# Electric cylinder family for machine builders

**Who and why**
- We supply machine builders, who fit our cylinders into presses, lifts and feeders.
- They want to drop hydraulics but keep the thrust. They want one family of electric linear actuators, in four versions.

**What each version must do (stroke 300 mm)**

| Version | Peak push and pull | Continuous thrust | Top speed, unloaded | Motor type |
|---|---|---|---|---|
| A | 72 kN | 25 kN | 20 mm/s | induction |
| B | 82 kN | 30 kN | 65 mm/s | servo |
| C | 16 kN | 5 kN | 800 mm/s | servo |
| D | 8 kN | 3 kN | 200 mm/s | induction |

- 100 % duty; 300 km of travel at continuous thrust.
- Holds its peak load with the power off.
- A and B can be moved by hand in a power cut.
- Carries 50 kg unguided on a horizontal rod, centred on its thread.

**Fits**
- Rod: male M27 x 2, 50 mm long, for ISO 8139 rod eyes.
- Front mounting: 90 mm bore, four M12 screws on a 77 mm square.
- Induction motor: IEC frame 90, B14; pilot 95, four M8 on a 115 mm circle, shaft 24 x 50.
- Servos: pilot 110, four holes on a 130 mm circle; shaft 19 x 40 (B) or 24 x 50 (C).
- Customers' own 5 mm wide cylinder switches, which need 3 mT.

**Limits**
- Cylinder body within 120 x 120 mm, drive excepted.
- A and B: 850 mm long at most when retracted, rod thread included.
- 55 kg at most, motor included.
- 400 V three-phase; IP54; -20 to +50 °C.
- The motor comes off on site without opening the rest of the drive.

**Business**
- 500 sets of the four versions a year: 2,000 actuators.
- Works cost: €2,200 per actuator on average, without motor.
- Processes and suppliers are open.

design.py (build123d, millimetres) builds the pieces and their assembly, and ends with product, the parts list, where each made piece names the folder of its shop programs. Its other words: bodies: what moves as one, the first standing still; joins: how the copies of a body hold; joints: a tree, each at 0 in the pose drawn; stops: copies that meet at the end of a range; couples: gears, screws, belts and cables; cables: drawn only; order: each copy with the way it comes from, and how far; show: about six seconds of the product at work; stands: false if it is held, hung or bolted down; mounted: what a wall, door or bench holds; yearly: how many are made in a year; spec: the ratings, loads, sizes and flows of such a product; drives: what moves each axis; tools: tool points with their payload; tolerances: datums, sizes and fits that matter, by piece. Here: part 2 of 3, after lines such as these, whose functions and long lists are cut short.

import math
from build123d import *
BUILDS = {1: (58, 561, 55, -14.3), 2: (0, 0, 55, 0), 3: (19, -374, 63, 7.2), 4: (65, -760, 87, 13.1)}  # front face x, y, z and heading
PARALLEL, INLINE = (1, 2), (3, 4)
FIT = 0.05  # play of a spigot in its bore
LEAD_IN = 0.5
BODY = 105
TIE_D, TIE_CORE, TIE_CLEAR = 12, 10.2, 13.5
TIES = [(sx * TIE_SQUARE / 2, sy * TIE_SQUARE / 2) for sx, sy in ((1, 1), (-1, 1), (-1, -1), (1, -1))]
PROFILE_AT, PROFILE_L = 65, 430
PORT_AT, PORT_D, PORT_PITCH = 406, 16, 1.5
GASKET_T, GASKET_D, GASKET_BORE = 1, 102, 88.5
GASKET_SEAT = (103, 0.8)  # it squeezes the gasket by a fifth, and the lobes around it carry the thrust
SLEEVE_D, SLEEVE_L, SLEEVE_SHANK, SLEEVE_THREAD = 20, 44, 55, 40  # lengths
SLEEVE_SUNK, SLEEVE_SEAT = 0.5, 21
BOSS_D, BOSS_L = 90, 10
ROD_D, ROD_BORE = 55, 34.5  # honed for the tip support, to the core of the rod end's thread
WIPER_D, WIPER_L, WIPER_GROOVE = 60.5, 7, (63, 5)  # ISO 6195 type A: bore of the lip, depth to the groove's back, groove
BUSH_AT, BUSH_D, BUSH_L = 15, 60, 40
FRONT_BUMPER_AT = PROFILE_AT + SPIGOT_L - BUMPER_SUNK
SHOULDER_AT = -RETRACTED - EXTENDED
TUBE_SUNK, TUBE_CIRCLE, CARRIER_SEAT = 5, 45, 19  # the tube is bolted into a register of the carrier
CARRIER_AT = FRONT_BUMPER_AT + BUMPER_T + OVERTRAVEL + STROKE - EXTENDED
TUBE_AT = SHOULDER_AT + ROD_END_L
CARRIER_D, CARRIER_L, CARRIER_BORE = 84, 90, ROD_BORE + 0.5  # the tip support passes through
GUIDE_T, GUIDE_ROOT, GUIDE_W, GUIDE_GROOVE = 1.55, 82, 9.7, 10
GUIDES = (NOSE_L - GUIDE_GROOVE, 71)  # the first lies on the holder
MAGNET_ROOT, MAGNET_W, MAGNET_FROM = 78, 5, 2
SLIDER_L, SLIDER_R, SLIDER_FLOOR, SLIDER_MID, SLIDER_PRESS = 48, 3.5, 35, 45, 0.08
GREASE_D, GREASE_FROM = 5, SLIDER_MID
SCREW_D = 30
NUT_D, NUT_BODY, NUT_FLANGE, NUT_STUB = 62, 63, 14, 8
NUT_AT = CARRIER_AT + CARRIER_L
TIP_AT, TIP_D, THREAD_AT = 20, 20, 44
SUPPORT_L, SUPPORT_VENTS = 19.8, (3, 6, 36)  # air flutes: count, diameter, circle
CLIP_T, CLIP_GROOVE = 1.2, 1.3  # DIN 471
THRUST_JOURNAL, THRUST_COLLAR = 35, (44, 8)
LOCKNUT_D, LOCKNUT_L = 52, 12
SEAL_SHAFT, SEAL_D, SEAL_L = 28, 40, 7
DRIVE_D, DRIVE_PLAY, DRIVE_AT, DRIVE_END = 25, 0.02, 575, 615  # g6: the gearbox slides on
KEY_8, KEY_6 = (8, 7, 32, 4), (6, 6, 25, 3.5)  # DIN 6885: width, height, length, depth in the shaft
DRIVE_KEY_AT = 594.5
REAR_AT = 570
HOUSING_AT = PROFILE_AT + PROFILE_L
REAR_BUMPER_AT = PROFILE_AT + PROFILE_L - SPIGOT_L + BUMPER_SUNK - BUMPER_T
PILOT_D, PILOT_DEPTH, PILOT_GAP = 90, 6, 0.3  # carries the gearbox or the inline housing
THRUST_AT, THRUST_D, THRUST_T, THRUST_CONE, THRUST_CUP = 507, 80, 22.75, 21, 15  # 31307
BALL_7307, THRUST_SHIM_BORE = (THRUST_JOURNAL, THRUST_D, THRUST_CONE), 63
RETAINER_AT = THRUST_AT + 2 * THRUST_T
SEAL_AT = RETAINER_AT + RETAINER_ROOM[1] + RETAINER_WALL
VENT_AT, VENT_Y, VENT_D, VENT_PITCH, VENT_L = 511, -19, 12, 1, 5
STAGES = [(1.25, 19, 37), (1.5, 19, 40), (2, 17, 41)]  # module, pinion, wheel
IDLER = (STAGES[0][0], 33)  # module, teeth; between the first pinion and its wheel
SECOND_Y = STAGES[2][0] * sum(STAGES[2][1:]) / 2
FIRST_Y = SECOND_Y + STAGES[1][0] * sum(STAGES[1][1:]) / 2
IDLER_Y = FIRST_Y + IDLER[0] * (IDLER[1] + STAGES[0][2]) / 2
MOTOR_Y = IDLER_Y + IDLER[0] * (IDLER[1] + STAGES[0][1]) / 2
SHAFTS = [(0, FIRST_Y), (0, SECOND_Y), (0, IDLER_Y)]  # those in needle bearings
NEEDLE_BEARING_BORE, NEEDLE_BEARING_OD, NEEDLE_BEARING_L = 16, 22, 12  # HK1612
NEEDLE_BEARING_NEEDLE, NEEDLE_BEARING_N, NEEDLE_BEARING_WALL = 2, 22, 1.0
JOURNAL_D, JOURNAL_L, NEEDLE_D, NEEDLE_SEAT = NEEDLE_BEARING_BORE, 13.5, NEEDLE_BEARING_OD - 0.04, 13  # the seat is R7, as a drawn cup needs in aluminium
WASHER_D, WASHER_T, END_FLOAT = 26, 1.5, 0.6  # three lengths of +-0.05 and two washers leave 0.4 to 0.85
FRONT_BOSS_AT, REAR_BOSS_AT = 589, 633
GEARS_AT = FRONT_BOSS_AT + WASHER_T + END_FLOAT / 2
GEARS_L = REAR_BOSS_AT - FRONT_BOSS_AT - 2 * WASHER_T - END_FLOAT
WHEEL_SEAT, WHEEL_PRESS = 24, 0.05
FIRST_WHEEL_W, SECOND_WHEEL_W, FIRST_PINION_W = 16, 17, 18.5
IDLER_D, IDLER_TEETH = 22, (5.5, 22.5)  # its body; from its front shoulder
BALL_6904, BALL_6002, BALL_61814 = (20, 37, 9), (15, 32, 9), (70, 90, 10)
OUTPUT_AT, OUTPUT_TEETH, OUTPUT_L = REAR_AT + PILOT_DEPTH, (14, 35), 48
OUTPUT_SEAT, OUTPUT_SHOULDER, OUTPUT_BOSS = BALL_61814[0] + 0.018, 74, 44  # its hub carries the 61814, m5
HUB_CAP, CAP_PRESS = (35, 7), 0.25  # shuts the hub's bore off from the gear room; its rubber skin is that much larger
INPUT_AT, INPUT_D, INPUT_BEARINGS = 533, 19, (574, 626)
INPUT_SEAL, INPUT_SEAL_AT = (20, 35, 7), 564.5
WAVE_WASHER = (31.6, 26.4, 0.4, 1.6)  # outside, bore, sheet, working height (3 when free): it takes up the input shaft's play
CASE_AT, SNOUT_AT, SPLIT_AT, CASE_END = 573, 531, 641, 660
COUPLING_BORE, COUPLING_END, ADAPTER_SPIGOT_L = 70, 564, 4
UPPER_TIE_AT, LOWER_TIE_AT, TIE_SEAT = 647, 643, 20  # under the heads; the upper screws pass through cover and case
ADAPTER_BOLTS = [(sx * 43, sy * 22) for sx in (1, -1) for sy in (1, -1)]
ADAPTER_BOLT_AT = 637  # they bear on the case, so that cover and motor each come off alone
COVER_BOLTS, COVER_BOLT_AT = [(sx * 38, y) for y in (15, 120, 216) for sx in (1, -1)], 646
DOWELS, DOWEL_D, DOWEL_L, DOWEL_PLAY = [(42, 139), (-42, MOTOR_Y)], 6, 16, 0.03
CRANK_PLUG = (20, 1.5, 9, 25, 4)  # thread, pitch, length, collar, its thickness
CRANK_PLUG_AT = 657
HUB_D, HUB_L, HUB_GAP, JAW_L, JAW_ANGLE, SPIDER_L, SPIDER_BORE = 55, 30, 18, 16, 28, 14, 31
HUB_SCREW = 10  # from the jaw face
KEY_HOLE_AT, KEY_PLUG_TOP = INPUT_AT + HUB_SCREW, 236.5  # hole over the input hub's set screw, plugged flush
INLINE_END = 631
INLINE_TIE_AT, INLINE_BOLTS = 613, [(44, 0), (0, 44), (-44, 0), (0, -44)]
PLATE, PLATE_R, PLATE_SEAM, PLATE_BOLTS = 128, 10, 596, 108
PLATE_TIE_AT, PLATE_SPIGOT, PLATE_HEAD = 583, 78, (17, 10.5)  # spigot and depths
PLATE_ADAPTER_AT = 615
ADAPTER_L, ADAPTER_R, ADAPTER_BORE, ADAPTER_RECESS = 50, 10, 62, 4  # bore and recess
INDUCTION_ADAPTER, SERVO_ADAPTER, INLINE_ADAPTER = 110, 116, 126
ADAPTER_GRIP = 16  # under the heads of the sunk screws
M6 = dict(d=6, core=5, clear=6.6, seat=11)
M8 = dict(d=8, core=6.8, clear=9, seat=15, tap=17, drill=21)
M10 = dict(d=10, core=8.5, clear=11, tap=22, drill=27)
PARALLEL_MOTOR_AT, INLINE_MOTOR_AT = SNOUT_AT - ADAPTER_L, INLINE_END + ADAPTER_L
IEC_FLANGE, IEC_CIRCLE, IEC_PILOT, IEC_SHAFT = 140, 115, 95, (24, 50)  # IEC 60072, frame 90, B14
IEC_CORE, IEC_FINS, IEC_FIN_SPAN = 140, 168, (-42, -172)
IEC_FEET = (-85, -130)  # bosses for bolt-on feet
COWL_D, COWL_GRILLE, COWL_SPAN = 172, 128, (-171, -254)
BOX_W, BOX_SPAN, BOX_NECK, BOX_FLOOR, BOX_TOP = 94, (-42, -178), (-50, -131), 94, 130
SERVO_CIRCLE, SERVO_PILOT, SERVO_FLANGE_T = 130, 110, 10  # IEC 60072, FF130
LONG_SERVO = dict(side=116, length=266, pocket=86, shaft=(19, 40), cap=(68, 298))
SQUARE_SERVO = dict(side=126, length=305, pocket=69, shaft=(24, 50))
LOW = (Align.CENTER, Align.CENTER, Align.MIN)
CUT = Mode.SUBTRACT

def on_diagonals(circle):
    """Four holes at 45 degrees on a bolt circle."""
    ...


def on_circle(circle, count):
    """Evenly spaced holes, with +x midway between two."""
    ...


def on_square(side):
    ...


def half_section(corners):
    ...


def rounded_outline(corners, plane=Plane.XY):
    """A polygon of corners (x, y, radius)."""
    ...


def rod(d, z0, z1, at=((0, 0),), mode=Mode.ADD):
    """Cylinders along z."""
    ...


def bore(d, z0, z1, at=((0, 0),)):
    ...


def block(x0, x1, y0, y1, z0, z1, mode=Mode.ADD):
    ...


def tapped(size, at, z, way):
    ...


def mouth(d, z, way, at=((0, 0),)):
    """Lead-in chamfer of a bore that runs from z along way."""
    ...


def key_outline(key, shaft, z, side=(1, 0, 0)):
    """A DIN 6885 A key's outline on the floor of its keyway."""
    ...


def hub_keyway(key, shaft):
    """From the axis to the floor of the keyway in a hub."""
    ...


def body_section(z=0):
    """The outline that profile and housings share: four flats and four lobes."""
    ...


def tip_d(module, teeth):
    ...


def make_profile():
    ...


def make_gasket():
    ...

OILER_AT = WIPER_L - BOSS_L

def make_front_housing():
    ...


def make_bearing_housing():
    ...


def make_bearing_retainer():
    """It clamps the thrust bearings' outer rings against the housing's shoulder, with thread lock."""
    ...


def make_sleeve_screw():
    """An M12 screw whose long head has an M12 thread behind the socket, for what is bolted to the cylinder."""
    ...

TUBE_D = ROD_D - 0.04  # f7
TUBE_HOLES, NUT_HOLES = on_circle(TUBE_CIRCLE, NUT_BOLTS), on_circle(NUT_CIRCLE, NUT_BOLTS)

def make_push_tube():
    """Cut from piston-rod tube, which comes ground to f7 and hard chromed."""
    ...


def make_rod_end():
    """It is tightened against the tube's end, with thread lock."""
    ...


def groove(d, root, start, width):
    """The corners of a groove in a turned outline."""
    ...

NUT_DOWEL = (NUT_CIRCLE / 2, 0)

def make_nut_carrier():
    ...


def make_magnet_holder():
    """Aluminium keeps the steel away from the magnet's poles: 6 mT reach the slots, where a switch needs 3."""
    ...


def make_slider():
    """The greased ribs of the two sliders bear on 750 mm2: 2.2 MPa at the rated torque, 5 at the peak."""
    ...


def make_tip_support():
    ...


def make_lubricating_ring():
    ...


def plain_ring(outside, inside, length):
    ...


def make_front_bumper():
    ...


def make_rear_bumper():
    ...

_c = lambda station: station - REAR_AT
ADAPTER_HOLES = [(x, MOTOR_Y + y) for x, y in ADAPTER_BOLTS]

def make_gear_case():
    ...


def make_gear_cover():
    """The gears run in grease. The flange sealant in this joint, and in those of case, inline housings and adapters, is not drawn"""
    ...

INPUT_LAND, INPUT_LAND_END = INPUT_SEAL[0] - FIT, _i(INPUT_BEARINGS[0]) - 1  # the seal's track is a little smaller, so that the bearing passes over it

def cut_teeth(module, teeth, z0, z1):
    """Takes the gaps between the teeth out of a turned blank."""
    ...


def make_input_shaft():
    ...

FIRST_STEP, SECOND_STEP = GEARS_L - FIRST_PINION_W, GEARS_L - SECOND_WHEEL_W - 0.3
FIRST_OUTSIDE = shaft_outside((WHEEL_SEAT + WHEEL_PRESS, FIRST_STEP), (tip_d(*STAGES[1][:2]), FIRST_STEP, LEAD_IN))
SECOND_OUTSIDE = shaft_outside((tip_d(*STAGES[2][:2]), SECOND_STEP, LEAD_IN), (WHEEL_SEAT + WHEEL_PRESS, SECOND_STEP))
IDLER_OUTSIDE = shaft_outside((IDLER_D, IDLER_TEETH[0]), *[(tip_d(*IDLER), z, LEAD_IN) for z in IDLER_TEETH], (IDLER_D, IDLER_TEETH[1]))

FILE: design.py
def make_idler_shaft():
    with BuildPart() as shaft:
        revolve(half_section([(0, -JOURNAL_L), *IDLER_OUTSIDE, (0, GEARS_L + JOURNAL_L)]), Axis.Z)
        cut_teeth(*IDLER, *IDLER_TEETH)
    return shaft.part


def make_first_pinion_shaft():
    with BuildPart() as shaft:
        revolve(half_section([(0, -JOURNAL_L), *FIRST_OUTSIDE, (0, GEARS_L + JOURNAL_L)]), Axis.Z)
        cut_teeth(*STAGES[1][:2], FIRST_STEP, GEARS_L)
    return shaft.part


def make_second_pinion_shaft():
    with BuildPart() as shaft:
        revolve(half_section([(0, -JOURNAL_L), *SECOND_OUTSIDE, (0, GEARS_L + JOURNAL_L)]), Axis.Z)
        cut_teeth(*STAGES[2][:2], 0, SECOND_STEP)
    return shaft.part


def wheel_outline(stage, width):
    """Outside and inside of a plain wheel."""
    tip = tip_d(*STAGES[stage][::2])
    return [(tip, 0, LEAD_IN), (tip, width, LEAD_IN)], [(WHEEL_SEAT, 0, 0.8), (WHEEL_SEAT, width, 0.8)]


def plain_wheel(stage, width):
    outside, inside = wheel_outline(stage, width)
    with BuildPart() as wheel:
        revolve(half_section(outside + inside[::-1]), Axis.Z)
        cut_teeth(*STAGES[stage][::2], 0, width)
    return wheel.part


def make_first_gear_wheel():
    return plain_wheel(0, FIRST_WHEEL_W)


def make_second_gear_wheel():
    return plain_wheel(1, SECOND_WHEEL_W)


OUTPUT_BORE_L = OUTPUT_L - HUB_CAP[1]
OUTPUT_OUTSIDE = [(OUTPUT_SEAT, 0, LEAD_IN), (OUTPUT_SEAT, BALL_61814[2]), (OUTPUT_SHOULDER, BALL_61814[2]), (OUTPUT_SHOULDER, OUTPUT_TEETH[0]),
                  *[(tip_d(*STAGES[2][::2]), z, LEAD_IN) for z in OUTPUT_TEETH], (OUTPUT_BOSS, OUTPUT_TEETH[1]), (OUTPUT_BOSS, OUTPUT_L, LEAD_IN)]
OUTPUT_INSIDE = [(DRIVE_D, 0, 1), (DRIVE_D, OUTPUT_BORE_L), (HUB_CAP[0], OUTPUT_BORE_L), (HUB_CAP[0], OUTPUT_L, LEAD_IN)]


def make_output_gear_wheel():
    """It stays in the case, in its own sealed bearing, and slides onto the screw's keyed end."""
    with BuildPart() as wheel:
        revolve(half_section(OUTPUT_OUTSIDE + OUTPUT_INSIDE[::-1]), Axis.Z)
        cut_teeth(*STAGES[2][::2], *OUTPUT_TEETH)
        block(0, hub_keyway(KEY_8, DRIVE_D), -KEY_8[0] / 2, KEY_8[0] / 2, 0, OUTPUT_L, CUT)
    return wheel.part


# ================================================================ inline housings and adapters; z = 0 at the face toward the screw
INLINE_L, FLANGE_PLATE_L, COUPLING_PLATE_L = INLINE_END - REAR_AT, PLATE_SEAM - REAR_AT, INLINE_END - PLATE_SEAM
PLATE_RECESS = ADAPTER_SPIGOT_L + 1


def square_outline(side, radius):
    with BuildSketch() as outline:
        RectangleRounded(side, side, radius)
    return outline.sketch


def spigot(d, z, way):
    revolve(half_section([(0, z), (d - FIT, z), (d - FIT, z + way * ADAPTER_SPIGOT_L, LEAD_IN), (0, z + way * ADAPTER_SPIGOT_L)]), Axis.Z)


def recess(d, z, depth):
    bore(d, z, z + depth)
    mouth(d, z, math.copysign(1, depth))


def make_inline_housing():
    with BuildPart() as housing:
        extrude(body_section(), INLINE_L)
        recess(COUPLING_BORE, INLINE_L, -INLINE_L)
        recess(PILOT_D, 0, PILOT_DEPTH)
        bore(TIE_CLEAR, 0, INLINE_L, TIES)
        bore(TIE_SEAT, _c(INLINE_TIE_AT), INLINE_L, TIES)
        tapped(M8, INLINE_BOLTS, INLINE_L, -1)
    return housing.part


def make_flange_plate():
    with BuildPart() as plate:
        extrude(square_outline(PLATE, PLATE_R), FLANGE_PLATE_L)
        spigot(PLATE_SPIGOT, FLANGE_PLATE_L, 1)
        bore(COUPLING_BORE, 0, FLANGE_PLATE_L + ADAPTER_SPIGOT_L)
        recess(PILOT_D, 0, PILOT_DEPTH)
        bore(TIE_CLEAR, 0, FLANGE_PLATE_L, TIES)
        bore(TIE_SEAT, _c(PLATE_TIE_AT), FLANGE_PLATE_L, TIES)
        bore(M10["clear"], 0, FLANGE_PLATE_L, on_square(PLATE_BOLTS))
        bore(PLATE_HEAD[0], 0, PLATE_HEAD[1], on_square(PLATE_BOLTS))
    return plate.part


def make_coupling_plate():
    with BuildPart() as plate:
        extrude(square_outline(PLATE, PLATE_R), COUPLING_PLATE_L)
        recess(COUPLING_BORE, COUPLING_PLATE_L, -COUPLING_PLATE_L)
        recess(PLATE_SPIGOT, 0, PLATE_RECESS)
        tapped(M10, on_square(PLATE_BOLTS), 0, 1)
        bore(M8["clear"], 0, COUPLING_PLATE_L, ADAPTER_BOLTS)
        bore(M8["seat"], 0, PLATE_ADAPTER_AT - PLATE_SEAM, ADAPTER_BOLTS)
    return plate.part


def adapter_blank(side, pilot):
    with BuildPart() as blank:
        extrude(square_outline(side, ADAPTER_R), ADAPTER_L)
        spigot(COUPLING_BORE, 0, -1)
        bore(ADAPTER_BORE, -ADAPTER_SPIGOT_L, ADAPTER_L)
        recess(pilot, ADAPTER_L, -ADAPTER_RECESS)
    return blank.part


def make_induction_motor_adapter():
    with BuildPart() as adapter:
        add(adapter_blank(INDUCTION_ADAPTER, IEC_PILOT))
        tapped(M8, ADAPTER_BOLTS, 0, 1)
        bore(M8["clear"], 0, ADAPTER_L, on_diagonals(IEC_CIRCLE))
        bore(M8["seat"], 0, ADAPTER_L - ADAPTER_GRIP - 3, on_diagonals(IEC_CIRCLE))
    return adapter.part


def make_servo_adapter():
    with BuildPart() as adapter:
        add(adapter_blank(SERVO_ADAPTER, SERVO_PILOT))
        tapped(M8, ADAPTER_BOLTS, 0, 1)
        tapped(M8, on_diagonals(SERVO_CIRCLE), ADAPTER_L, -1)
    return adapter.part


def make_inline_servo_adapter():
    with BuildPart() as adapter:
        add(adapter_blank(INLINE_ADAPTER, SERVO_PILOT))
        bore(M8["clear"], 0, ADAPTER_L, INLINE_BOLTS)
        bore(M8["seat"], ADAPTER_GRIP, ADAPTER_L, INLINE_BOLTS)
        tapped(M8, on_diagonals(SERVO_CIRCLE), ADAPTER_L, -1)
    return adapter.part


# ================================================================ bought parts
SCREW_AT = THRUST_AT + THRUST_T - THRUST_CONE  # the collar's shoulder
_s = lambda station: station - SCREW_AT
LOCKNUT_AT = SCREW_AT + 2 * THRUST_CONE
TIP_CLIP_AT, TIP_GROOVE = THREAD_AT - 20 - CLIP_GROOVE, 19


def make_roller_screw():
    """Its ends come machined. The thread, five starts of 2 mm pitch, is drawn plain"""
    seal, drive = _s(LOCKNUT_AT + LOCKNUT_L + 1), DRIVE_D - DRIVE_PLAY
    with BuildPart() as screw:
        revolve(half_section([(0, _s(TIP_AT)), (TIP_D, _s(TIP_AT), LEAD_IN), *groove(TIP_D, TIP_GROOVE, _s(TIP_CLIP_AT), CLIP_GROOVE), (TIP_D, _s(THREAD_AT)), (SCREW_D, _s(THREAD_AT), 1),
                              (SCREW_D, -THRUST_COLLAR[1]), (THRUST_COLLAR[0], -THRUST_COLLAR[1], 1), (THRUST_COLLAR[0], 0, LEAD_IN), (THRUST_JOURNAL, 0), (THRUST_JOURNAL, seal, 0.8),
                              (SEAL_SHAFT, seal), (SEAL_SHAFT, _s(DRIVE_AT), LEAD_IN), (drive, _s(DRIVE_AT)), (drive, _s(DRIVE_END), 1), (0, _s(DRIVE_END))]), Axis.Z)
        extrude(key_outline(KEY_8, DRIVE_D, _s(DRIVE_KEY_AT)), KEY_8[1], mode=CUT)
    return screw.part


def make_roller_nut():
    """Its flange is ordered to the carrier's size. The nine rollers are drawn plain and as one with the nut"""
    front, rear, race, roller = -NUT_BODY, NUT_FLANGE + NUT_STUB, 50, 10.2
    with BuildPart() as nut:
        revolve(half_section([(NUT_D - FIT, front, 1), (NUT_D - FIT, 0), (CARRIER_D, 0), (CARRIER_D, NUT_FLANGE, LEAD_IN), (NUT_D, NUT_FLANGE), (NUT_D, rear, LEAD_IN),
                              (SCREW_D + 0.4, rear), (SCREW_D + 0.4, rear - 6), (race, rear - 6), (race, front + 6), (SCREW_D + 0.4, front + 6), (SCREW_D + 0.4, front)]), Axis.Z)
        with PolarLocations(SCREW_D / 2 + 0.3 + roller / 2, 9):
            with Locations((0, 0, front + 6)):
                Cylinder(roller / 2, rear - front - 12, align=LOW)
        bore(M6["clear"], 0, NUT_FLANGE, NUT_HOLES)
        with BuildSketch():
            SlotCenterPoint((CARRIER_D / 2, 0), (NUT_DOWEL[0] - 0.5, 0), DOWEL_D + DOWEL_PLAY)  # radial, so that the dowel only clocks it
        extrude(amount=NUT_FLANGE, mode=CUT)
        with Locations(Plane((-NUT_D / 2, 0, GREASE_FROM - CARRIER_L), z_dir=(1, 0, 0))):
            Cylinder(GREASE_D / 2, 7, align=LOW, mode=CUT)
    return nut.part


THRUST_RACE = (59, 75.5)  # the cup's raceway, at its back and its face


def make_thrust_bearing_cup():
    with BuildPart() as cup:  # its back on z = 0
        revolve(half_section([(THRUST_D, 0, 1), (THRUST_D, THRUST_CUP), (THRUST_RACE[1], THRUST_CUP), (THRUST_RACE[0], 0)]), Axis.Z)
    return cup.part


def make_thrust_bearing_cone():
    face, (small, large) = THRUST_T - THRUST_CONE, THRUST_RACE
    race = lambda z: small + (large - small) * z / THRUST_CUP - 0.1
    with BuildPart() as inner:  # with its crown of rollers
        revolve(half_section([(THRUST_JOURNAL, face, LEAD_IN), (47, face), (47, face + 2), (race(face + 0.5), face + 0.5), (race(THRUST_CUP), THRUST_CUP),
                              (small, THRUST_T - 2), (small, THRUST_T), (THRUST_JOURNAL, THRUST_T, 1)]), Axis.Z)
    return inner.part


def make_thrust_bearing_spacer():
    """It comes ground with the matched pair, and sets the preload when the cups are clamped."""
    return plain_ring(THRUST_D - 0.2, THRUST_RACE[1] + 0.2, 2 * (THRUST_T - THRUST_CUP))


def make_angular_bearing_shim():
    """One on each side makes the ball bearings as wide as the taper pair."""
    return plain_ring(THRUST_D - 0.2, THRUST_SHIM_BORE, THRUST_T - THRUST_CONE)


def make_locknut():
    with BuildPart() as nut:
        revolve(half_section([(THRUST_JOURNAL, 0), (LOCKNUT_D, 0, 2), (LOCKNUT_D, LOCKNUT_L, LEAD_IN), (THRUST_JOURNAL, LOCKNUT_L)]), Axis.Z)
        with PolarLocations(LOCKNUT_D / 2, 4):
            Box(4, 5, 2 * LOCKNUT_L, mode=CUT)  # for a hook spanner
    return nut.part


def lip_seal(shaft, outside, length):
    """Closed side on z = 0."""
    with BuildPart() as seal:
        revolve(half_section([(outside, 0), (outside, length, LEAD_IN), (outside - 2.4, length), (outside - 2.4, 2), (shaft + 3, 2), (shaft + 3, length - 1), (shaft, length - 2), (shaft + 1, 0)]), Axis.Z)
    return seal.part


def make_shaft_seal():
    return lip_seal(SEAL_SHAFT, SEAL_D, SEAL_L)


def make_input_seal():
    return lip_seal(INPUT_LAND, *INPUT_SEAL[1:])


def make_hub_cap():
    d, length = HUB_CAP
    with BuildPart() as cap:
        revolve(half_section([(d - 3, 0), (d + CAP_PRESS, 0, LEAD_IN), (d + CAP_PRESS, length), (0, length), (0, length - 1.5), (d - 3, length - 1.5)]), Axis.Z)
    return cap.part


def make_wave_washer():
    outside, inside, sheet, height = WAVE_WASHER
    turns, wave = [math.radians(10 * k) for k in range(36)], (height - sheet) / 2
    rims = [Edge.make_spline([(d / 2 * math.cos(a), d / 2 * math.sin(a), wave + wave * math.cos(3 * a)) for a in turns], periodic=True) for d in (inside, outside)]
    with BuildPart() as washer:
        extrude(Face.make_surface_from_curves(*rims), amount=sheet, dir=(0, 0, 1))
    return washer.part


def make_wiper():
    heel, neck = WIPER_L - WIPER_GROOVE[1], WIPER_D - 0.2
    with BuildPart() as wiper:  # as fitted; its lip stands out of the boss
        revolve(half_section([(neck, 0), (neck, heel), (WIPER_GROOVE[0], heel), (WIPER_GROOVE[0], WIPER_L, 1), (ROD_D + 1.5, WIPER_L), (ROD_D + 1.5, 1),
                              (TUBE_D, -1.5), (TUBE_D, -2), (ROD_D + 2, -2), (ROD_D + 5, 0)]), Axis.Z)
    return wiper.part


def make_guide_bush():
    return plain_ring(BUSH_D, ROD_D + 0.05, BUSH_L)


def split_ring(outside, inside, length):
    with BuildPart() as ring:
        revolve(half_section([(inside, 0), (outside, 0, LEAD_IN), (outside, length, LEAD_IN), (inside, length)]), Axis.Z)
        block(0, outside, -1, 1, 0, length, CUT)
    return ring.part


def make_guide_ring():
    return split_ring(GUIDE_ROOT + 2 * GUIDE_T, GUIDE_ROOT, GUIDE_W)


def make_magnet_ring():
    return split_ring(CARRIER_D, MAGNET_ROOT, MAGNET_W - 0.2)


def circlip(groove, width, lug, gap):
    """DIN 471, as it sits in its groove."""
    inner, across = groove / 2, gap / 2 + 2
    with BuildPart() as ring:
        with BuildSketch() as flat:
            with Locations((0, 0.2 * width)):
                Circle(inner + 0.8 * width)  # off centre: the ring thins towards its lugs
            with Locations((-across, -0.6 * inner), (across, -0.6 * inner)):
                Rectangle(4, inner + lug, align=(Align.CENTER, Align.MAX))
            Circle(inner + lug, mode=Mode.INTERSECT)
            Circle(inner, mode=CUT)
            Rectangle(gap, inner + 2 * lug, align=(Align.CENTER, Align.MAX), mode=CUT)
            fillet(flat.vertices(), 0.15 * width)
            down = math.sqrt((inner + lug - 2) ** 2 - across**2)
            with Locations((-across, -down), (across, -down)):
                Circle(1, mode=CUT)  # for the pliers
        extrude(amount=CLIP_T)
    return ring.part


def make_tip_circlip():
    return circlip(TIP_GROOVE, 2.6, 4, 3.6)


def parallel_key(width, height, length):
    """DIN 6885 A; its underside on z = 0."""
    with BuildPart() as key:
        with BuildSketch():
            SlotOverall(length, width)
        extrude(amount=height)
        chamfer(key.faces().sort_by(Axis.Z)[0].edges() + key.faces().sort_by(Axis.Z)[-1].edges(), 0.3)
    return key.part


def make_drive_key():
    return parallel_key(*KEY_8[:3])


def make_input_key():
    return parallel_key(*KEY_6[:3])


def hex_socket(af, z, depth):
    with BuildSketch(Plane.XY.offset(z)) as socket:
        RegularPolygon(af / 2, 6, major_radius=False)
    extrude(socket.sketch, -depth, mode=CUT)


def make_cap_screw(d, length):
    """ISO 4762."""
    head, key = {6: (10, 5), 8: (13, 6), 10: (16, 8), 12: (18, 10)}[d]
    with BuildPart() as screw:
        revolve(half_section([(0, -length), (d, -length, 0.6), (d, 0), (head, 0), (head, d, d / 10), (0, d)]), Axis.Z)
        hex_socket(key, d, 0.55 * d)
    return screw.part


def make_set_screw(d, length):
    """ISO 4026."""
    with BuildPart() as screw:
        revolve(half_section([(0, -length), (d, -length, 0.6), (d, 0), (0, 0)]), Axis.Z)
        hex_socket(d / 2, 0, 0.4 * d)
    return screw.part


def make_grease_plug():
    with BuildPart() as plug:
        with BuildSketch(Plane.XZ):
            with BuildLine():
                Polyline((0, 3.5), (0, -8), (PORT_D / 2, -8), (PORT_D / 2, 0), (11, 0), (11, 1))
                RadiusArc((11, 1), (0, 3.5), -25.5)
            make_face()
        revolve(axis=Axis.Z)
        block(-6, 6, -0.6, 0.6, 2, 4, CUT)
    return plug.part


def make_vent():
    with BuildPart() as vent:
        rod(VENT_D, -VENT_L, 0)
        block(-VENT_D, VENT_D, -0.8, 0.8, -1.5, 0, CUT)
    return vent.part


def make_override_plug():
    d, _, length, collar, thick = CRANK_PLUG
    with BuildPart() as plug:
        revolve(half_section([(0, -length), (d, -length, 1), (d, 0), (collar, 0), (collar, thick, LEAD_IN), (0, thick)]), Axis.Z)
        hex_socket(10, thick, 7.5)
    return plug.part


def make_dowel():
    with BuildPart() as dowel:
        revolve(half_section([(0, 0), (DOWEL_D, 0, LEAD_IN), (DOWEL_D, DOWEL_L, LEAD_IN), (0, DOWEL_L)]), Axis.Z)
    return dowel.part


def make_rear_input_bearing_ring(outer):
    (inside, outside, width), between = BALL_6002, 20.4
    return plain_ring(outside, between + 0.2, width) if outer else plain_ring(between, inside, width)


def make_ball_bearing_ring(size, outer, sealed=False):
    """The inner ring carries the row of balls, the outer one the seals."""
    inside, outside, width = size
    race, ball = (inside + outside) / 2, 0.275 * (outside - inside)
    lands = (race - 0.6 * ball, race + 0.6 * ball)
    with BuildPart() as ring:
        add(plain_ring(outside, lands[1], width) if outer else plain_ring(lands[0], inside, width))
        with Locations((0, 0, width / 2)):
            Torus(race / 2, ball / 2 + 0.05 * outer, mode=CUT if outer else Mode.ADD)
        if outer and sealed:
            with Locations((0, 0, 0.3), (0, 0, width - 1.3)):
                add(plain_ring(lands[1] + 1, lands[0] + 0.1, 1))
    return ring.part


def make_needle_bearing_cup():
    with BuildPart() as cup:
        Cylinder(NEEDLE_BEARING_OD / 2, NEEDLE_BEARING_L)
        fillet(cup.edges().filter_by(GeomType.CIRCLE), 0.8 * NEEDLE_BEARING_WALL)  # drawn and rolled over
        Cylinder(NEEDLE_BEARING_OD / 2 - NEEDLE_BEARING_WALL, NEEDLE_BEARING_L - 2 * NEEDLE_BEARING_WALL, mode=Mode.SUBTRACT)
        Cylinder(NEEDLE_BEARING_BORE / 2 + 0.2 * NEEDLE_BEARING_NEEDLE, NEEDLE_BEARING_L, mode=Mode.SUBTRACT)  # the lips keep the cage in
    return Pos(0, 0, NEEDLE_BEARING_L / 2) * cup.part


def make_needle_bearing_needles():
    middle, room = (NEEDLE_BEARING_BORE + NEEDLE_BEARING_NEEDLE) / 2, NEEDLE_BEARING_L - 2 * NEEDLE_BEARING_WALL
    with BuildPart() as needles:
        Cylinder(middle + 0.25 * NEEDLE_BEARING_NEEDLE, room - 0.2)  # the cage
        Cylinder(middle - 0.2 * NEEDLE_BEARING_NEEDLE, room, mode=Mode.SUBTRACT)
        with PolarLocations(middle, NEEDLE_BEARING_N):
            Cylinder(NEEDLE_BEARING_NEEDLE / 2 - 0.01, room - 0.4 * NEEDLE_BEARING_NEEDLE - 0.6)
    return Pos(0, 0, NEEDLE_BEARING_L / 2) * needles.part


def make_thrust_washer():
    return plain_ring(WASHER_D, JOURNAL_D + 0.3, WASHER_T)


def sectors(count, start, angle, inner):
    """Jaws or spider arms."""
    with BuildSketch() as fan:
        for k in range(count):
            middle = start + 360 * k / count
            Polygon((0, 0), *[Vector(HUB_D, 0).rotate(Axis.Z, middle + side * angle / 2) for side in (-1, 1)], align=None)
        Circle(HUB_D / 2, mode=Mode.INTERSECT)
        Circle(inner / 2, mode=CUT)
    return fan.sketch


def make_coupling_hub(shaft):
    """Jaw face on z = 0, jaws toward +z, keyway and set screw on +x."""
    key = KEY_8 if shaft > 22 else KEY_6
    with BuildPart() as hub:
        rod(HUB_D, -HUB_L, 0)
        extrude(sectors(4, 22.5, JAW_ANGLE, SPIDER_BORE + 7), JAW_L)
        bore(shaft, -HUB_L, 0)
        block(0, hub_keyway(key, shaft), -key[0] / 2, key[0] / 2, -HUB_L, 0, CUT)
        with Locations(Plane((0, 0, -HUB_SCREW), z_dir=(1, 0, 0))):
            Cylinder(2.5, HUB_D, align=LOW, mode=CUT)
    return hub.part


def make_coupling_spider():
    with BuildPart() as spider:
        extrude(sectors(8, 0, 45 - JAW_ANGLE, SPIDER_BORE + 2), SPIDER_L)
        rod(SPIDER_BORE + 6, 0, SPIDER_L)
        bore(SPIDER_BORE, 0, SPIDER_L)
        pip = (HUB_GAP - SPIDER_L) / 2 - 0.1
        with Locations((0, 0, SPIDER_L / 2)):
            with PolarLocations(HUB_D / 2 - 4.5, 4, 45):
                Cylinder(2.5, SPIDER_L + 2 * pip)  # pips keep it midway between the hubs
    return spider.part


# Motors: the flange's face on z = 0, the shaft toward +z, the connections toward +y.
ROTOR_GAP = 0.4
IEC_ROTOR, LONG_ROTOR, SQUARE_ROTOR = (80, -55, -155), (62, -40, -190), (72, -50, -220)  # diameter, from, to


def rotor_room(rotor, shaft, end):
    bore(rotor[0] + 2 * ROTOR_GAP, rotor[1] + 2, rotor[2] - 2)
    bore(shaft + 0.1, end, 5)


def motor_shaft(shaft, rotor, end, key, key_l):
    with BuildPart() as part:
        revolve(half_section([(0, end), (shaft[0], end), (shaft[0], shaft[1], 1), (0, shaft[1])]), Axis.Z)
        rod(*rotor)
        extrude(key_outline((key[0], key[1], key_l, key[3]), shaft[0], shaft[1] / 2, (0, 1, 0)), key[1])
    return part.part


def make_induction_motor():
    front, back = IEC_FIN_SPAN
    with BuildPart() as motor:
        revolve(half_section([(0, 3), (IEC_PILOT - FIT, 3, LEAD_IN), (IEC_PILOT - FIT, 0), (IEC_FLANGE, 0, 1), (IEC_FLANGE, -14), (128, -14), (128, -22), (150, -24), (150, -30),
                              (IEC_CORE + 4, front), (IEC_CORE, front), (IEC_CORE, back - 12), (104, back - 12), (104, back - 46), (0, back - 46)]), Axis.Z)  # shields, frame and brake
        with BuildSketch(Plane.XY.offset(front)):
            with Locations(*[(0, y) for y in (-42, -30, -18, 18, 30, 42)]):
                Rectangle(IEC_FINS, 3)
            with Locations(*[(x, 0) for x in range(-42, 43, 12)]):
                Rectangle(3, IEC_FINS)
            Rectangle(IEC_FINS - 10, 16)  # pads for the rating plate
            with PolarLocations(IEC_CORE / 2, 4, 45):
                Rectangle(22, 20)  # ribs that take the shields' bolts
            Circle(IEC_FINS / 2, mode=Mode.INTERSECT)
        extrude(amount=back - front)
        with Locations(*[Plane((sx * (IEC_CORE / 2 + 2), y, z), x_dir=(0, 0, 1), z_dir=(sx, 0, 0)) for sx in (1, -1) for y in (-36, 36) for z in IEC_FEET]):
            Box(11, 15, 40)  # bosses for feet, across two fins
            Box(11, 18, 20, align=LOW, mode=CUT)
            Cylinder(2.5, 16, mode=CUT)
        with Locations(*[Plane((x, y, z), z_dir=(x, y, 0)) for x, y in on_diagonals(IEC_FINS - 6)[2:] for z in IEC_FEET]):
            Cylinder(3, 12, mode=CUT)  # their holes in the lower ribs
        with Locations(*[(sx * (IEC_FINS / 2 - 5), 0, (front + back) / 2) for sx in (1, -1)]):
            Box(2, 11, 84, mode=CUT)  # seats of the rating plate
        with BuildSketch(Plane.XY.offset(-13)):
            with PolarLocations(IEC_CORE / 2 - 5.5, 20):
                Rectangle(10, 3)
        extrude(amount=-11)  # ribs behind the flange
        rod(17, -20, front, on_diagonals(156))
        with BuildSketch(Plane.XY.offset(-20)):
            with Locations(*on_diagonals(156)):
                RegularPolygon(5, 6, major_radius=False)
        extrude(amount=5)  # nuts of the shields' bolts
        block(-BOX_W / 2 + 1, BOX_W / 2 - 1, 50, BOX_FLOOR, *BOX_NECK)
        middle, length = sum(BOX_SPAN) / 2, BOX_SPAN[0] - BOX_SPAN[1]
        with BuildSketch(Plane((0, BOX_FLOOR, middle), x_dir=(1, 0, 0), z_dir=(0, 1, 0))):
            RectangleRounded(BOX_W, length, 6)
        extrude(amount=BOX_TOP - BOX_FLOOR)
        with BuildSketch(Plane((0, BOX_TOP - 10, middle), x_dir=(1, 0, 0), z_dir=(0, 1, 0))):
            with GridLocations(BOX_W - 6, length - 6, 2, 2):
                RectangleRounded(12, 12, 3)  # ears for the lid's screws
        extrude(amount=10)
        with BuildSketch(Plane((0, BOX_TOP, middle), x_dir=(1, 0, 0), z_dir=(0, 1, 0))):
            chamfer(Rectangle(BOX_W + 6, length + 6).vertices(), 4)
        extrude(amount=5, taper=20)  # lid
        with Locations(Plane((0, BOX_TOP + 1, middle), x_dir=(1, 0, 0), z_dir=(0, 1, 0))):
            with GridLocations(BOX_W - 5, length - 5, 2, 2):
                Cylinder(5, 5, align=LOW, mode=CUT)
                Cylinder(3.5, 2.5, align=LOW)  # its screws
        for d, y, z in ((29, 112, -106), (25, 112, -70)):
            with Locations(*[Plane((sx * (BOX_W / 2 + 6), y, z), x_dir=(0, 1, 0), z_dir=(-sx, 0, 0)) for sx in (1, -1)]):
                Cylinder(d / 2, 8, align=LOW)  # slotted plugs in the cable entries
                Box(d - 8, 3, 5, mode=CUT)
        with Locations(*[Plane((sx * BOX_W / 2, 76, z), z_dir=(-sx, 0, 0)) for sx in (1, -1) for z in (-108, -77)]):
            Cylinder(12, 3, align=LOW)  # knock-outs
            Cylinder(10.5, 1, mode=CUT)
        bore(M8["d"], 0, -14, on_diagonals(IEC_CIRCLE))
        rotor_room(IEC_ROTOR, IEC_SHAFT[0], back - 46)
    return motor.part


def make_induction_motor_cowl():
    front, back = COWL_SPAN
    with BuildPart() as cowl:
        for wall, mode in ((0, Mode.ADD), (2, CUT)):
            r = COWL_D / 2 - wall
            revolve(rounded_outline([(0, front, 0), (r, front, 0), (r, back + 26 + wall / 2, 34 - wall), (COWL_GRILLE / 2, back + wall, 4), (0, back + wall, 0)], Plane.XZ), Axis.Z, mode=mode)
        with Locations((0, 0, back)):
            Torus(COWL_GRILLE / 2 - 3, 1.6)  # bead round the grille
            Cylinder(8, 2)
        with BuildSketch(Plane.XY.offset(back)):
            with Locations(*[(x, y) for x in range(-55, 56, 10) for y in range(-55, 56, 10) if 12 < math.hypot(x, y) < COWL_GRILLE / 2 - 8]):
                Rectangle(7, 7)  # air grille
        extrude(amount=3, mode=CUT)
    return cowl.part


def make_induction_motor_shaft():
    with BuildPart() as shaft:
        add(motor_shaft(IEC_SHAFT, IEC_ROTOR, -242, KEY_8, 40))
        with Locations((0, 0, -231)):
            Cylinder(20, 22)
            with PolarLocations(38, 7):
                Box(44, 2.5, 20)  # fan
    return shaft.part


def servo_flange(side):
    with BuildPart() as flange:
        extrude(square_outline(side, ADAPTER_R), -SERVO_FLANGE_T)
        revolve(half_section([(0, 0), (SERVO_PILOT - FIT, 0), (SERVO_PILOT - FIT, 3.5, LEAD_IN), (0, 3.5)]), Axis.Z)
        bore(M8["clear"], 0, -SERVO_FLANGE_T, on_diagonals(SERVO_CIRCLE))
    return flange.part


def make_long_servo_motor():
    side, length, (cap_d, cap_end) = LONG_SERVO["side"], LONG_SERVO["length"], LONG_SERVO["cap"]
    top, corners = side / 2, on_diagonals(SERVO_CIRCLE)
    with BuildPart() as motor:
        with BuildSketch(Plane.XY.offset(-SERVO_FLANGE_T)) as section:
            Rectangle(side, side)
            chamfer(section.vertices(), 21)
            fillet(section.vertices(), 4)
            with Locations(*corners):
                Circle(5, mode=CUT)  # grooves that a key reaches through
        extrude(amount=SERVO_FLANGE_T - length)
        bore(17, -SERVO_FLANGE_T, -LONG_SERVO["pocket"], corners)
        revolve(half_section([(side + 6, -length), (side + 24, 30 - length), (side + 24, -length)]), Axis.Z, mode=CUT)  # the corners fall away at the rear
        block(-top - 0.6, -top, 10, 32, -SERVO_FLANGE_T, -56)  # rating plate
        add(servo_flange(side))
        revolve(rounded_outline([(0, -length, 0), (50, -length, 0), (cap_d / 2 + 2, -length - 9, 8), (cap_d / 2, -cap_end, 3), (0, -cap_end, 0)], Plane.XZ), Axis.Z)  # resolver cap
        bore(14, -length - 8, -cap_end, on_circle(cap_d + 10, 8))  # its flutes
        block(-10, 10, 28, 45, -length, -length - 22)
        foot = 24 - length
        with BuildSketch(Plane((0, top + 4, foot), x_dir=(1, 0, 0), z_dir=(0, 1, 0))):
            RectangleRounded(68, 36, 4)
        extrude(amount=-10)
        with BuildSketch(Plane((0, top + 4, foot), x_dir=(1, 0, 0), z_dir=(0, 1, 0))):
            with Locations((-14, 0), (14, 0)):
                RectangleRounded(27, 30, 7)
        extrude(amount=11, taper=22)
        for x in (-14, 14):  # angled M23 connectors, power and resolver
            with Locations(Plane((x, top + 12, foot), z_dir=(0, 1, 0))):
                Cylinder(8, 18, align=LOW)
            barrel = [(0, foot - 11), (24, foot - 11, 4), (24, foot + 8), (21, foot + 8), (21, foot + 11), (23, foot + 11), (23, foot + 27, 1), (19, foot + 27), (19, foot + 16), (0, foot + 16)]
            revolve(Pos(x, top + 33) * half_section(barrel), Axis((x, top + 33, 0), (0, 0, 1)))
        rotor_room(LONG_ROTOR, LONG_SERVO["shaft"][0], -length)
    return motor.part


def make_long_servo_shaft():
    return motor_shaft(LONG_SERVO["shaft"], LONG_ROTOR, 2 - LONG_SERVO["length"], KEY_6, 32)

def make_square_servo_motor():
    side, length, shield = SQUARE_SERVO["side"], SQUARE_SERVO["length"], SQUARE_SERVO["pocket"]
    top, corners = side / 2, on_diagonals(SERVO_CIRCLE)
    with BuildPart() as motor:
        with BuildSketch(Plane.XY.offset(-SERVO_FLANGE_T)):
            RectangleRounded(side, 72, 3)
            RectangleRounded(72, side, 3)
            with BuildSketch():
                Circle(69)
                Rectangle(side - 2, side - 2, mode=Mode.INTERSECT)
            with Locations(*corners):
                Circle(5, mode=CUT)  # grooves that a key reaches through
        extrude(amount=SERVO_FLANGE_T - length)
        bore(19, -SERVO_FLANGE_T, -shield, corners)
        with BuildSketch(Plane.XY.offset(-shield)):
            Rectangle(2 * side, 2 * side)
            with BuildSketch(mode=CUT):
                Circle(68.3)
                Rectangle(side - 1.2, side - 1.2, mode=Mode.INTERSECT)
        extrude(amount=-1, mode=CUT)  # seam behind the front shield
        with Locations(*[(sx * top, -26, -(SERVO_FLANGE_T + shield) / 2) for sx in (1, -1)]):
            Box(1.2, 1, shield - SERVO_FLANGE_T, mode=CUT)  # parting line of the shield
        with BuildSketch(Plane.XY.offset(-length)):
            with Locations((0, top)):
                Rectangle(side, 36)
            with Locations((0, top - 120)):
                Circle(119.5, mode=CUT)
        extrude(amount=55, mode=CUT)  # the top is arched over the encoder
        add(servo_flange(side))
        rod(96, -length, -length - 8)  # encoder cover
        foot = -224
        block(-40, 40, top, top + 5, foot - 20, foot + 20)
        with BuildSketch(Plane((24, top + 5, foot), x_dir=(1, 0, 0), z_dir=(0, 1, 0))):
            RectangleRounded(32, 38, 8)
        extrude(amount=22, taper=16)
        revolve(Pos(24, top + 38) * half_section([(0, foot - 18), (35, foot - 18, 4), (35, foot + 26), (29, foot + 26), (29, foot + 30), (33, foot + 30), (33, foot + 55, 1.5), (0, foot + 55)]),
                Axis((24, top + 38, 0), (0, 0, 1)))  # power connector with its cap
        block(-32, -2, top + 5, top + 30, foot - 18, foot + 18)
        with BuildSketch(Plane.XY.offset(foot - 30)):
            with Locations((-18, top + 42)):
                RectangleRounded(32, 38, 8)
        extrude(amount=68)  # encoder connector
        block(-25, -11, top + 61, top + 63, foot - 8, foot + 24)  # its latch
        block(-29, -7, top + 28, top + 56, foot - 42, foot - 30)
        with BuildSketch(Plane.XY.offset(foot + 38)):
            with Locations((-18, top + 42)):
                RectangleRounded(27, 30, 6)
                RectangleRounded(21, 24, 4, mode=CUT)
        extrude(amount=14)
        block(-34, -2, top + 11, top + 25, foot + 18, foot + 50)
        rotor_room(SQUARE_ROTOR, SQUARE_SERVO["shaft"][0], -length)
    return motor.part


def make_square_servo_shaft():
    return motor_shaft(SQUARE_SERVO["shaft"], SQUARE_ROTOR, 2 - SQUARE_SERVO["length"], KEY_8, 40)


# ================================================================ places
def at(build, station, x=0, y=0, turn=0, way=1):
    """A place in a build; way -1 points the piece's z to the front; turn is about the piece's z."""
    *origin, heading = BUILDS[build]
    return Location(origin, (0, 0, heading)) * Plane.YZ.location * Location((x, y, station), (0, 0 if way > 0 else 180, 0)) * Rot(0, 0, turn)


def across(build, station, x, y, way, turn=0):
    """A place whose z points along way, across the build."""
    return at(build, station, x, y) * Plane((0, 0, 0), x_dir=(0, 0, 1), z_dir=way).location * Rot(0, 0, turn)


def point(build, station, y=0):
    return list(at(build, station, 0, y).position)


def direction(build, x, y, z):
    return list(at(build, z, x, y).position - at(build, 0).position)


KEY_UP = 90  # turns a keyway from +x to the top
MOTOR_AT = {1: PARALLEL_MOTOR_AT, 2: PARALLEL_MOTOR_AT, 3: INLINE_MOTOR_AT, 4: INLINE_MOTOR_AT}
AXIS_Y = {1: MOTOR_Y, 2: MOTOR_Y, 3: 0, 4: 0}
FACING = {1: 1, 2: 1, 3: -1, 4: -1}  # the way that the motor's shaft points
MOTOR_TURN = {1: 0, 2: 0, 3: 0, 4: -90}
DRIVEN_JAWS = {1: INPUT_AT, 2: INPUT_AT, 3: DRIVE_END, 4: DRIVE_END}
MOTOR_JAWS = {b: DRIVEN_JAWS[b] - FACING[b] * HUB_GAP for b in BUILDS}
MOTOR_BORE = {1: IEC_SHAFT[0], 2: LONG_SERVO["shaft"][0], 3: SQUARE_SERVO["shaft"][0], 4: IEC_SHAFT[0]}
DRIVEN_BORE = {1: INPUT_D, 2: INPUT_D, 3: DRIVE_D, 4: DRIVE_D}


def motor(b):
    return at(b, MOTOR_AT[b], 0, AXIS_Y[b], MOTOR_TURN[b], FACING[b])


def motor_shaft_place(b):
    return at(b, MOTOR_AT[b], 0, AXIS_Y[b], 0, FACING[b])


def adapter(b):
    return at(b, MOTOR_AT[b] + FACING[b] * ADAPTER_L, 0, AXIS_Y[b], 0, -FACING[b])


def motor_hub(b):
    return at(b, MOTOR_JAWS[b], 0, AXIS_Y[b], KEY_UP, FACING[b])


def driven_hub(b):
    return at(b, DRIVEN_JAWS[b], 0, AXIS_Y[b], KEY_UP, -FACING[b])


def hub_screw(hub, shaft):
    """The set screw's tip bears on the key."""
    return hub * Plane((hub_keyway(KEY_8 if shaft > 22 else KEY_6, shaft) - 0.3 + 10, 0, -HUB_SCREW), z_dir=(1, 0, 0)).location


if __name__ == "__main__":
    profile, gasket, front_housing, bearing_housing = make_profile(), make_gasket(), make_front_housing(), make_bearing_housing()
    retainer, sleeve_screw, push_tube, rod_end = make_bearing_retainer(), make_sleeve_screw(), make_push_tube(), make_rod_end()
    carrier, holder, slider, tip_support, oiler = make_nut_carrier(), make_magnet_holder(), make_slider(), make_tip_support(), make_lubricating_ring()
    front_bumper, rear_bumper, screw, nut = make_front_bumper(), make_rear_bumper(), make_roller_screw(), make_roller_nut()
    cup, inner, locknut, seal, wiper = make_thrust_bearing_cup(), make_thrust_bearing_cone(), make_locknut(), make_shaft_seal(), make_wiper()
    spacer, shim, input_seal, hub_cap, wave_washer = make_thrust_bearing_spacer(), make_angular_bearing_shim(), make_input_seal(), make_hub_cap(), make_wave_washer()
    bush, guide_ring, magnet, grease_plug, vent = make_guide_bush(), make_guide_ring(), make_magnet_ring(), make_grease_plug(), make_vent()
    tip_clip, drive_key, input_key = make_tip_circlip(), make_drive_key(), make_input_key()
    case, cover, input_shaft = make_gear_case(), make_gear_cover(), make_input_shaft()
    idler, first_shaft, second_shaft = make_idler_shaft(), make_first_pinion_shaft(), make_second_pinion_shaft()
    first_wheel, second_wheel, output_wheel = make_first_gear_wheel(), make_second_gear_wheel(), make_output_gear_wheel()
    rings = {(size, outer): make_ball_bearing_ring(size, outer, size == BALL_61814) for size in (BALL_7307, BALL_61814, BALL_6904) for outer in (True, False)}
    rear_outer, rear_inner = make_rear_input_bearing_ring(True), make_rear_input_bearing_ring(False)
    needle_cup, needles, washer, dowel, override_plug = make_needle_bearing_cup(), make_needle_bearing_needles(), make_thrust_washer(), make_dowel(), make_override_plug()
    hubs, spider = {d: make_coupling_hub(d) for d in (19, 24, 25)}, make_coupling_spider()
    induction_adapter, induction, cowl, induction_shaft = make_induction_motor_adapter(), make_induction_motor(), make_induction_motor_cowl(), make_induction_motor_shaft()
    cap = {size: make_cap_screw(*size) for size in ((6, 16), (6, 25), (8, 25), (8, 30), (8, 120), (10, 35), (12, 40), (12, 70), (12, 100))}
    hub_set_screw, key_hole_plug = make_set_screw(5, 10), make_set_screw(8, 8)
    gasket_sunk = (GASKET_T - GASKET_SEAT[1]) / 2
    needle_places = [(y, station) for _, y in SHAFTS for station in (FRONT_BOSS_AT - NEEDLE_BEARING_L - 0.5, REAR_BOSS_AT + 0.5)]
    thrust_places = [(THRUST_AT, 1), (RETAINER_AT, -1)]

    assembly = Compound(children=[
        *[at(b, PROFILE_AT) * profile for b in BUILDS],  # Profile
        *[at(b, 0) * front_housing for b in BUILDS],  # Front housing
        *[at(b, HOUSING_AT) * bearing_housing for b in BUILDS],  # Bearing housing
        *[at(b, z - gasket_sunk) * gasket for b in BUILDS for z in (PROFILE_AT, HOUSING_AT - GASKET_SEAT[1])],  # Gasket
        *[at(b, z, x, y, 30, way) * sleeve_screw for b in BUILDS for z, way in ((SLEEVE_SUNK + SLEEVE_L, -1), (REAR_AT - SLEEVE_SUNK - SLEEVE_L, 1)) for x, y in TIES],  # Sleeve screw
        *[at(b, -BOSS_L) * wiper for b in BUILDS],  # Wiper
        *[at(b, OILER_AT + 0.2) * oiler for b in BUILDS],  # Lubricating ring
        *[at(b, BUSH_AT) * bush for b in BUILDS],  # Guide bush
        *[at(b, FRONT_BUMPER_AT) * front_bumper for b in BUILDS],  # Front bumper
        *[at(b, REAR_BUMPER_AT) * rear_bumper for b in BUILDS],  # Rear bumper
        *[across(b, PORT_AT, -BODY / 2, 0, (-1, 0, 0)) * grease_plug for b in BUILDS],  # Grease plug
        *[across(b, VENT_AT, -BODY / 2, VENT_Y, (-1, 0, 0), 90) * vent for b in BUILDS],  # Vent plug
        *[at(b, SHOULDER_AT) * rod_end for b in BUILDS],  # Rod end
        *[at(b, TUBE_AT) * push_tube for b in BUILDS],  # Push tube
        *[at(b, CARRIER_AT) * carrier for b in BUILDS],  # Nut carrier
        *[at(b, CARRIER_AT) * holder for b in BUILDS],  # Magnet holder
        *[at(b, CARRIER_AT + z + (GUIDE_GROOVE - GUIDE_W) / 2) * guide_ring for b in BUILDS for z in GUIDES],  # Guide ring
        *[at(b, CARRIER_AT + MAGNET_FROM + 0.1) * magnet for b in BUILDS],  # Magnet ring
        *[across(b, CARRIER_AT + SLIDER_MID, 0, s * SLIDER_FLOOR, (0, s, 0), 90) * slider for b in BUILDS for s in (1, -1)],  # Slider
        *[at(b, NUT_AT) * nut for b in BUILDS],  # Roller nut
        *[at(b, NUT_AT - DOWEL_L / 2, *NUT_DOWEL) * dowel for b in BUILDS],  # Nut dowel
        *[at(b, NUT_AT + NUT_FLANGE, x, y) * cap[6, 25] for b in BUILDS for x, y in NUT_HOLES],  # Nut flange screw, thread lock
        *[at(b, CARRIER_AT + CARRIER_SEAT, x, y) * cap[6, 25] for b in BUILDS for x, y in TUBE_HOLES],  # Tube screw, thread lock
        *[at(b, SCREW_AT, turn=KEY_UP) * screw for b in BUILDS],  # Roller screw
        *[at(b, THREAD_AT - SUPPORT_L - 0.1) * tip_support for b in BUILDS],  # Tip support
        *[at(b, TIP_CLIP_AT + 0.05) * tip_clip for b in BUILDS],  # Tip circlip
        *[at(b, z, way=way) * cup for b in PARALLEL for z, way in thrust_places],  # Thrust bearing cup
        *[at(b, z, way=way) * inner for b in PARALLEL for z, way in thrust_places],  # Thrust bearing cone
        *[at(b, THRUST_AT + THRUST_CUP) * spacer for b in PARALLEL],  # Thrust bearing spacer
        *[at(b, z) * rings[BALL_7307, True] for b in INLINE for z in (SCREW_AT, SCREW_AT + THRUST_CONE)],  # Angular bearing outer ring
        *[at(b, z) * rings[BALL_7307, False] for b in INLINE for z in (SCREW_AT, SCREW_AT + THRUST_CONE)],  # Angular bearing inner ring
        *[at(b, z) * shim for b in INLINE for z in (THRUST_AT, LOCKNUT_AT)],  # Angular bearing shim
        *[at(b, LOCKNUT_AT) * locknut for b in BUILDS],  # Locknut
        *[at(b, RETAINER_AT) * retainer for b in BUILDS],  # Bearing retainer
        *[at(b, SEAL_AT + SEAL_L, way=-1) * seal for b in BUILDS],  # Shaft seal
        *[across(b, DRIVE_KEY_AT, 0, DRIVE_D / 2 - KEY_8[3], (0, 1, 0)) * drive_key for b in BUILDS],  # Drive key
        *[at(b, REAR_AT) * case for b in PARALLEL],  # Gear case
        *[at(b, REAR_AT) * cover for b in PARALLEL],  # Gear cover
        *[at(b, OUTPUT_AT, turn=KEY_UP) * output_wheel for b in PARALLEL],  # Output gear wheel
        *[at(b, OUTPUT_AT) * rings[BALL_61814, True] for b in PARALLEL],  # Output bearing outer ring
        *[at(b, OUTPUT_AT) * rings[BALL_61814, False] for b in PARALLEL],  # Output bearing inner ring
        *[at(b, OUTPUT_AT + OUTPUT_BORE_L) * hub_cap for b in PARALLEL],  # Hub cap
        *[at(b, GEARS_AT, 0, SECOND_Y, KEY_UP) * second_shaft for b in PARALLEL],  # Second pinion shaft
        *[at(b, GEARS_AT + SECOND_STEP, 0, SECOND_Y, KEY_UP) * second_wheel for b in PARALLEL],  # Second gear wheel
        *[at(b, GEARS_AT, 0, FIRST_Y, KEY_UP) * first_shaft for b in PARALLEL],  # First pinion shaft
        *[at(b, GEARS_AT + FIRST_STEP - FIRST_WHEEL_W, 0, FIRST_Y, KEY_UP) * first_wheel for b in PARALLEL],  # First gear wheel
        *[at(b, GEARS_AT, 0, IDLER_Y, KEY_UP) * idler for b in PARALLEL],  # Idler shaft
        *[at(b, INPUT_AT, 0, MOTOR_Y, KEY_UP) * input_shaft for b in PARALLEL],  # Input shaft
        *[at(b, INPUT_SEAL_AT, 0, MOTOR_Y) * input_seal for b in PARALLEL],  # Input seal
        *[across(b, INPUT_AT + HUB_L / 2, 0, MOTOR_Y + INPUT_D / 2 - KEY_6[3], (0, 1, 0)) * input_key for b in PARALLEL],  # Input key
        *[at(b, INPUT_BEARINGS[0], 0, MOTOR_Y) * rings[BALL_6904, True] for b in PARALLEL],  # Front input bearing outer ring
        *[at(b, INPUT_BEARINGS[0], 0, MOTOR_Y) * rings[BALL_6904, False] for b in PARALLEL],  # Front input bearing inner ring
        *[at(b, INPUT_BEARINGS[1], 0, MOTOR_Y) * rear_outer for b in PARALLEL],  # Rear input bearing outer ring
        *[at(b, INPUT_BEARINGS[1], 0, MOTOR_Y) * rear_inner for b in PARALLEL],  # Rear input bearing inner ring
        *[at(b, INPUT_BEARINGS[1] + BALL_6002[2], 0, MOTOR_Y) * wave_washer for b in PARALLEL],  # Wave spring washer
        *[at(b, z, 0, y) * needle_cup for b in PARALLEL for y, z in needle_places],  # Needle bearing cup
        *[at(b, z, 0, y) * needles for b in PARALLEL for y, z in needle_places],  # Needle bearing needles
        *[at(b, z, 0, y) * washer for b in PARALLEL for _, y in SHAFTS for z in (FRONT_BOSS_AT, REAR_BOSS_AT - WASHER_T)],  # Thrust washer
        *[at(b, SPLIT_AT - DOWEL_L / 2, x, y) * dowel for b in PARALLEL for x, y in DOWELS],  # Dowel
        *[at(b, UPPER_TIE_AT, x, y) * cap[12, 100] for b in PARALLEL for x, y in TIES[:2]],  # Upper case screw
        *[at(b, LOWER_TIE_AT, x, y) * cap[12, 100] for b in PARALLEL for x, y in TIES[2:]],  # Lower case screw
        *[at(b, COVER_BOLT_AT, x, y) * cap[6, 16] for b in PARALLEL for x, y in COVER_BOLTS],  # Cover screw
        *[at(b, ADAPTER_BOLT_AT, x, y) * cap[8, 120] for b in PARALLEL for x, y in ADAPTER_HOLES],  # Long adapter screw
        *[at(b, CRANK_PLUG_AT, 0, MOTOR_Y) * override_plug for b in PARALLEL],  # Override plug
        *[across(b, KEY_HOLE_AT, 0, KEY_PLUG_TOP, (0, 1, 0)) * key_hole_plug for b in PARALLEL],  # Key hole plug, thread lock
        at(3, REAR_AT) * make_inline_housing(),  # Inline housing-1
        *[at(3, INLINE_TIE_AT, x, y) * cap[12, 70] for x, y in TIES],  # Inline housing screw
        at(4, REAR_AT) * make_flange_plate(),  # Flange plate-1
        *[at(4, PLATE_TIE_AT, x, y) * cap[12, 40] for x, y in TIES],  # Flange plate screw
        at(4, PLATE_SEAM) * make_coupling_plate(),  # Coupling plate-1
        *[at(4, REAR_AT + PLATE_HEAD[1], x, y, way=-1) * cap[10, 35] for x, y in on_square(PLATE_BOLTS)],  # Coupling plate screw
        *[adapter(b) * induction_adapter for b in (1, 4)],  # Induction motor adapter
        adapter(2) * make_servo_adapter(),  # Servo adapter-1
        adapter(3) * make_inline_servo_adapter(),  # Inline servo adapter-1
        *[at(3, INLINE_END + ADAPTER_GRIP, x, y) * cap[8, 30] for x, y in INLINE_BOLTS],  # Inline adapter screw
        *[at(4, PLATE_ADAPTER_AT, x, y, way=-1) * cap[8, 30] for x, y in ADAPTER_BOLTS],  # Adapter screw
        *[motor(b) * Pos(x, y, ADAPTER_GRIP + 3) * cap[8, 30] for b in (1, 4) for x, y in on_diagonals(IEC_CIRCLE)],  # Induction motor screw
        *[motor(b) * Location((x, y, -SERVO_FLANGE_T), (180, 0, 0)) * cap[8, 25] for b in (2, 3) for x, y in on_diagonals(SERVO_CIRCLE)],  # Servo motor screw
        *[place * hubs[19] for place in (driven_hub(1), driven_hub(2), motor_hub(2))],  # Coupling hub 19
        *[motor_hub(b) * hubs[24] for b in (1, 3, 4)],  # Coupling hub 24
        *[driven_hub(b) * hubs[25] for b in INLINE],  # Coupling hub 25
        *[motor_hub(b) * Pos(0, 0, (HUB_GAP - SPIDER_L) / 2) * spider for b in BUILDS],  # Coupling spider
        *[place * hub_set_screw for b in BUILDS for place in (hub_screw(driven_hub(b), DRIVEN_BORE[b]), hub_screw(motor_hub(b), MOTOR_BORE[b]))],  # Hub set screw, thread lock
        *[motor(b) * induction for b in (1, 4)],  # Induction motor
        *[motor(b) * cowl for b in (1, 4)],  # Induction motor cowl
        *[motor_shaft_place(b) * induction_shaft for b in (1, 4)],  # Induction motor rotor
        motor(2) * make_long_servo_motor(),  # Long servo motor-1
        motor_shaft_place(2) * make_long_servo_shaft(),  # Long servo rotor-1
        motor(3) * make_square_servo_motor(),  # Square servo motor-1
        motor_shaft_place(3) * make_square_servo_shaft(),  # Square servo rotor-1
    ])


# ================================================================ product
def thread(male, d, pitch, z0, z1, x=0, y=0):
    return {"male": male, "d": d, "pitch": pitch, "from": [x, y, z0], "to": [x, y, z1]}


def made(folder, material, finish, *threads):
    return {"folder": folder, "material": material, "finish": finish, **({"threads": list(threads)} if threads else {})}


def bought(name, material, finish, grams, *threads, **words):
    return {"bought": name, "material": material, "finish": finish, "grams": grams, **({"threads": list(threads)} if threads else {}), **words}


def hub(shaft):
    set_screw = {"male": False, "d": 5, "pitch": 0.8, "from": [shaft / 2 + 3, 0, -HUB_SCREW], "to": [HUB_D / 2, 0, -HUB_SCREW]}
    return bought(f"jaw coupling hub size 24, bore {shaft} with keyway, 60 N m", "aluminium 6061-T6", "aluminium", 170, set_screw)


SILVER, GEAR_STEEL, BEARING_STEEL = "anodised aluminium", "case-hardening steel 16MnCr5", "bearing steel 100Cr6"
ROLLER_SCREW = "planetary roller screw and nut 30 x 10, thread 458 long, 106 kN"
THRUST_BEARING = "taper roller bearing 31307, 35 x 80 x 22.75, 75 kN, matched face to face"
ANGULAR_BEARING = "angular contact ball bearing 7307 B, 35 x 80 x 21, 39 kN, for pairing face to face"
OUTPUT_BEARING = "sealed deep groove ball bearing 61814-2RS C3, 70 x 90 x 10"
INPUT_BEARING = "deep groove ball bearing 6904 C3, 20 x 37 x 9"
REAR_INPUT_BEARING = "deep groove ball bearing 6002 C3, 15 x 32 x 9"  # C3 in all three, as their m5 seats take up the normal clearance
NEEDLE_BEARING = "drawn cup needle bearing HK1612, 16 x 22 x 12"
INDUCTION_MOTOR = "IEC induction motor 90S B14, 1.1 kW, 1420 rpm, 7.4 N m, 400 V 2.6 A, with 16 N m brake, thermistor and encoder"
LONG_SERVO_MOTOR = "AC servo motor 116 flange, 8 N m rated, 29 N m peak, 4500 rpm, 400 V, with 12 N m brake and resolver"
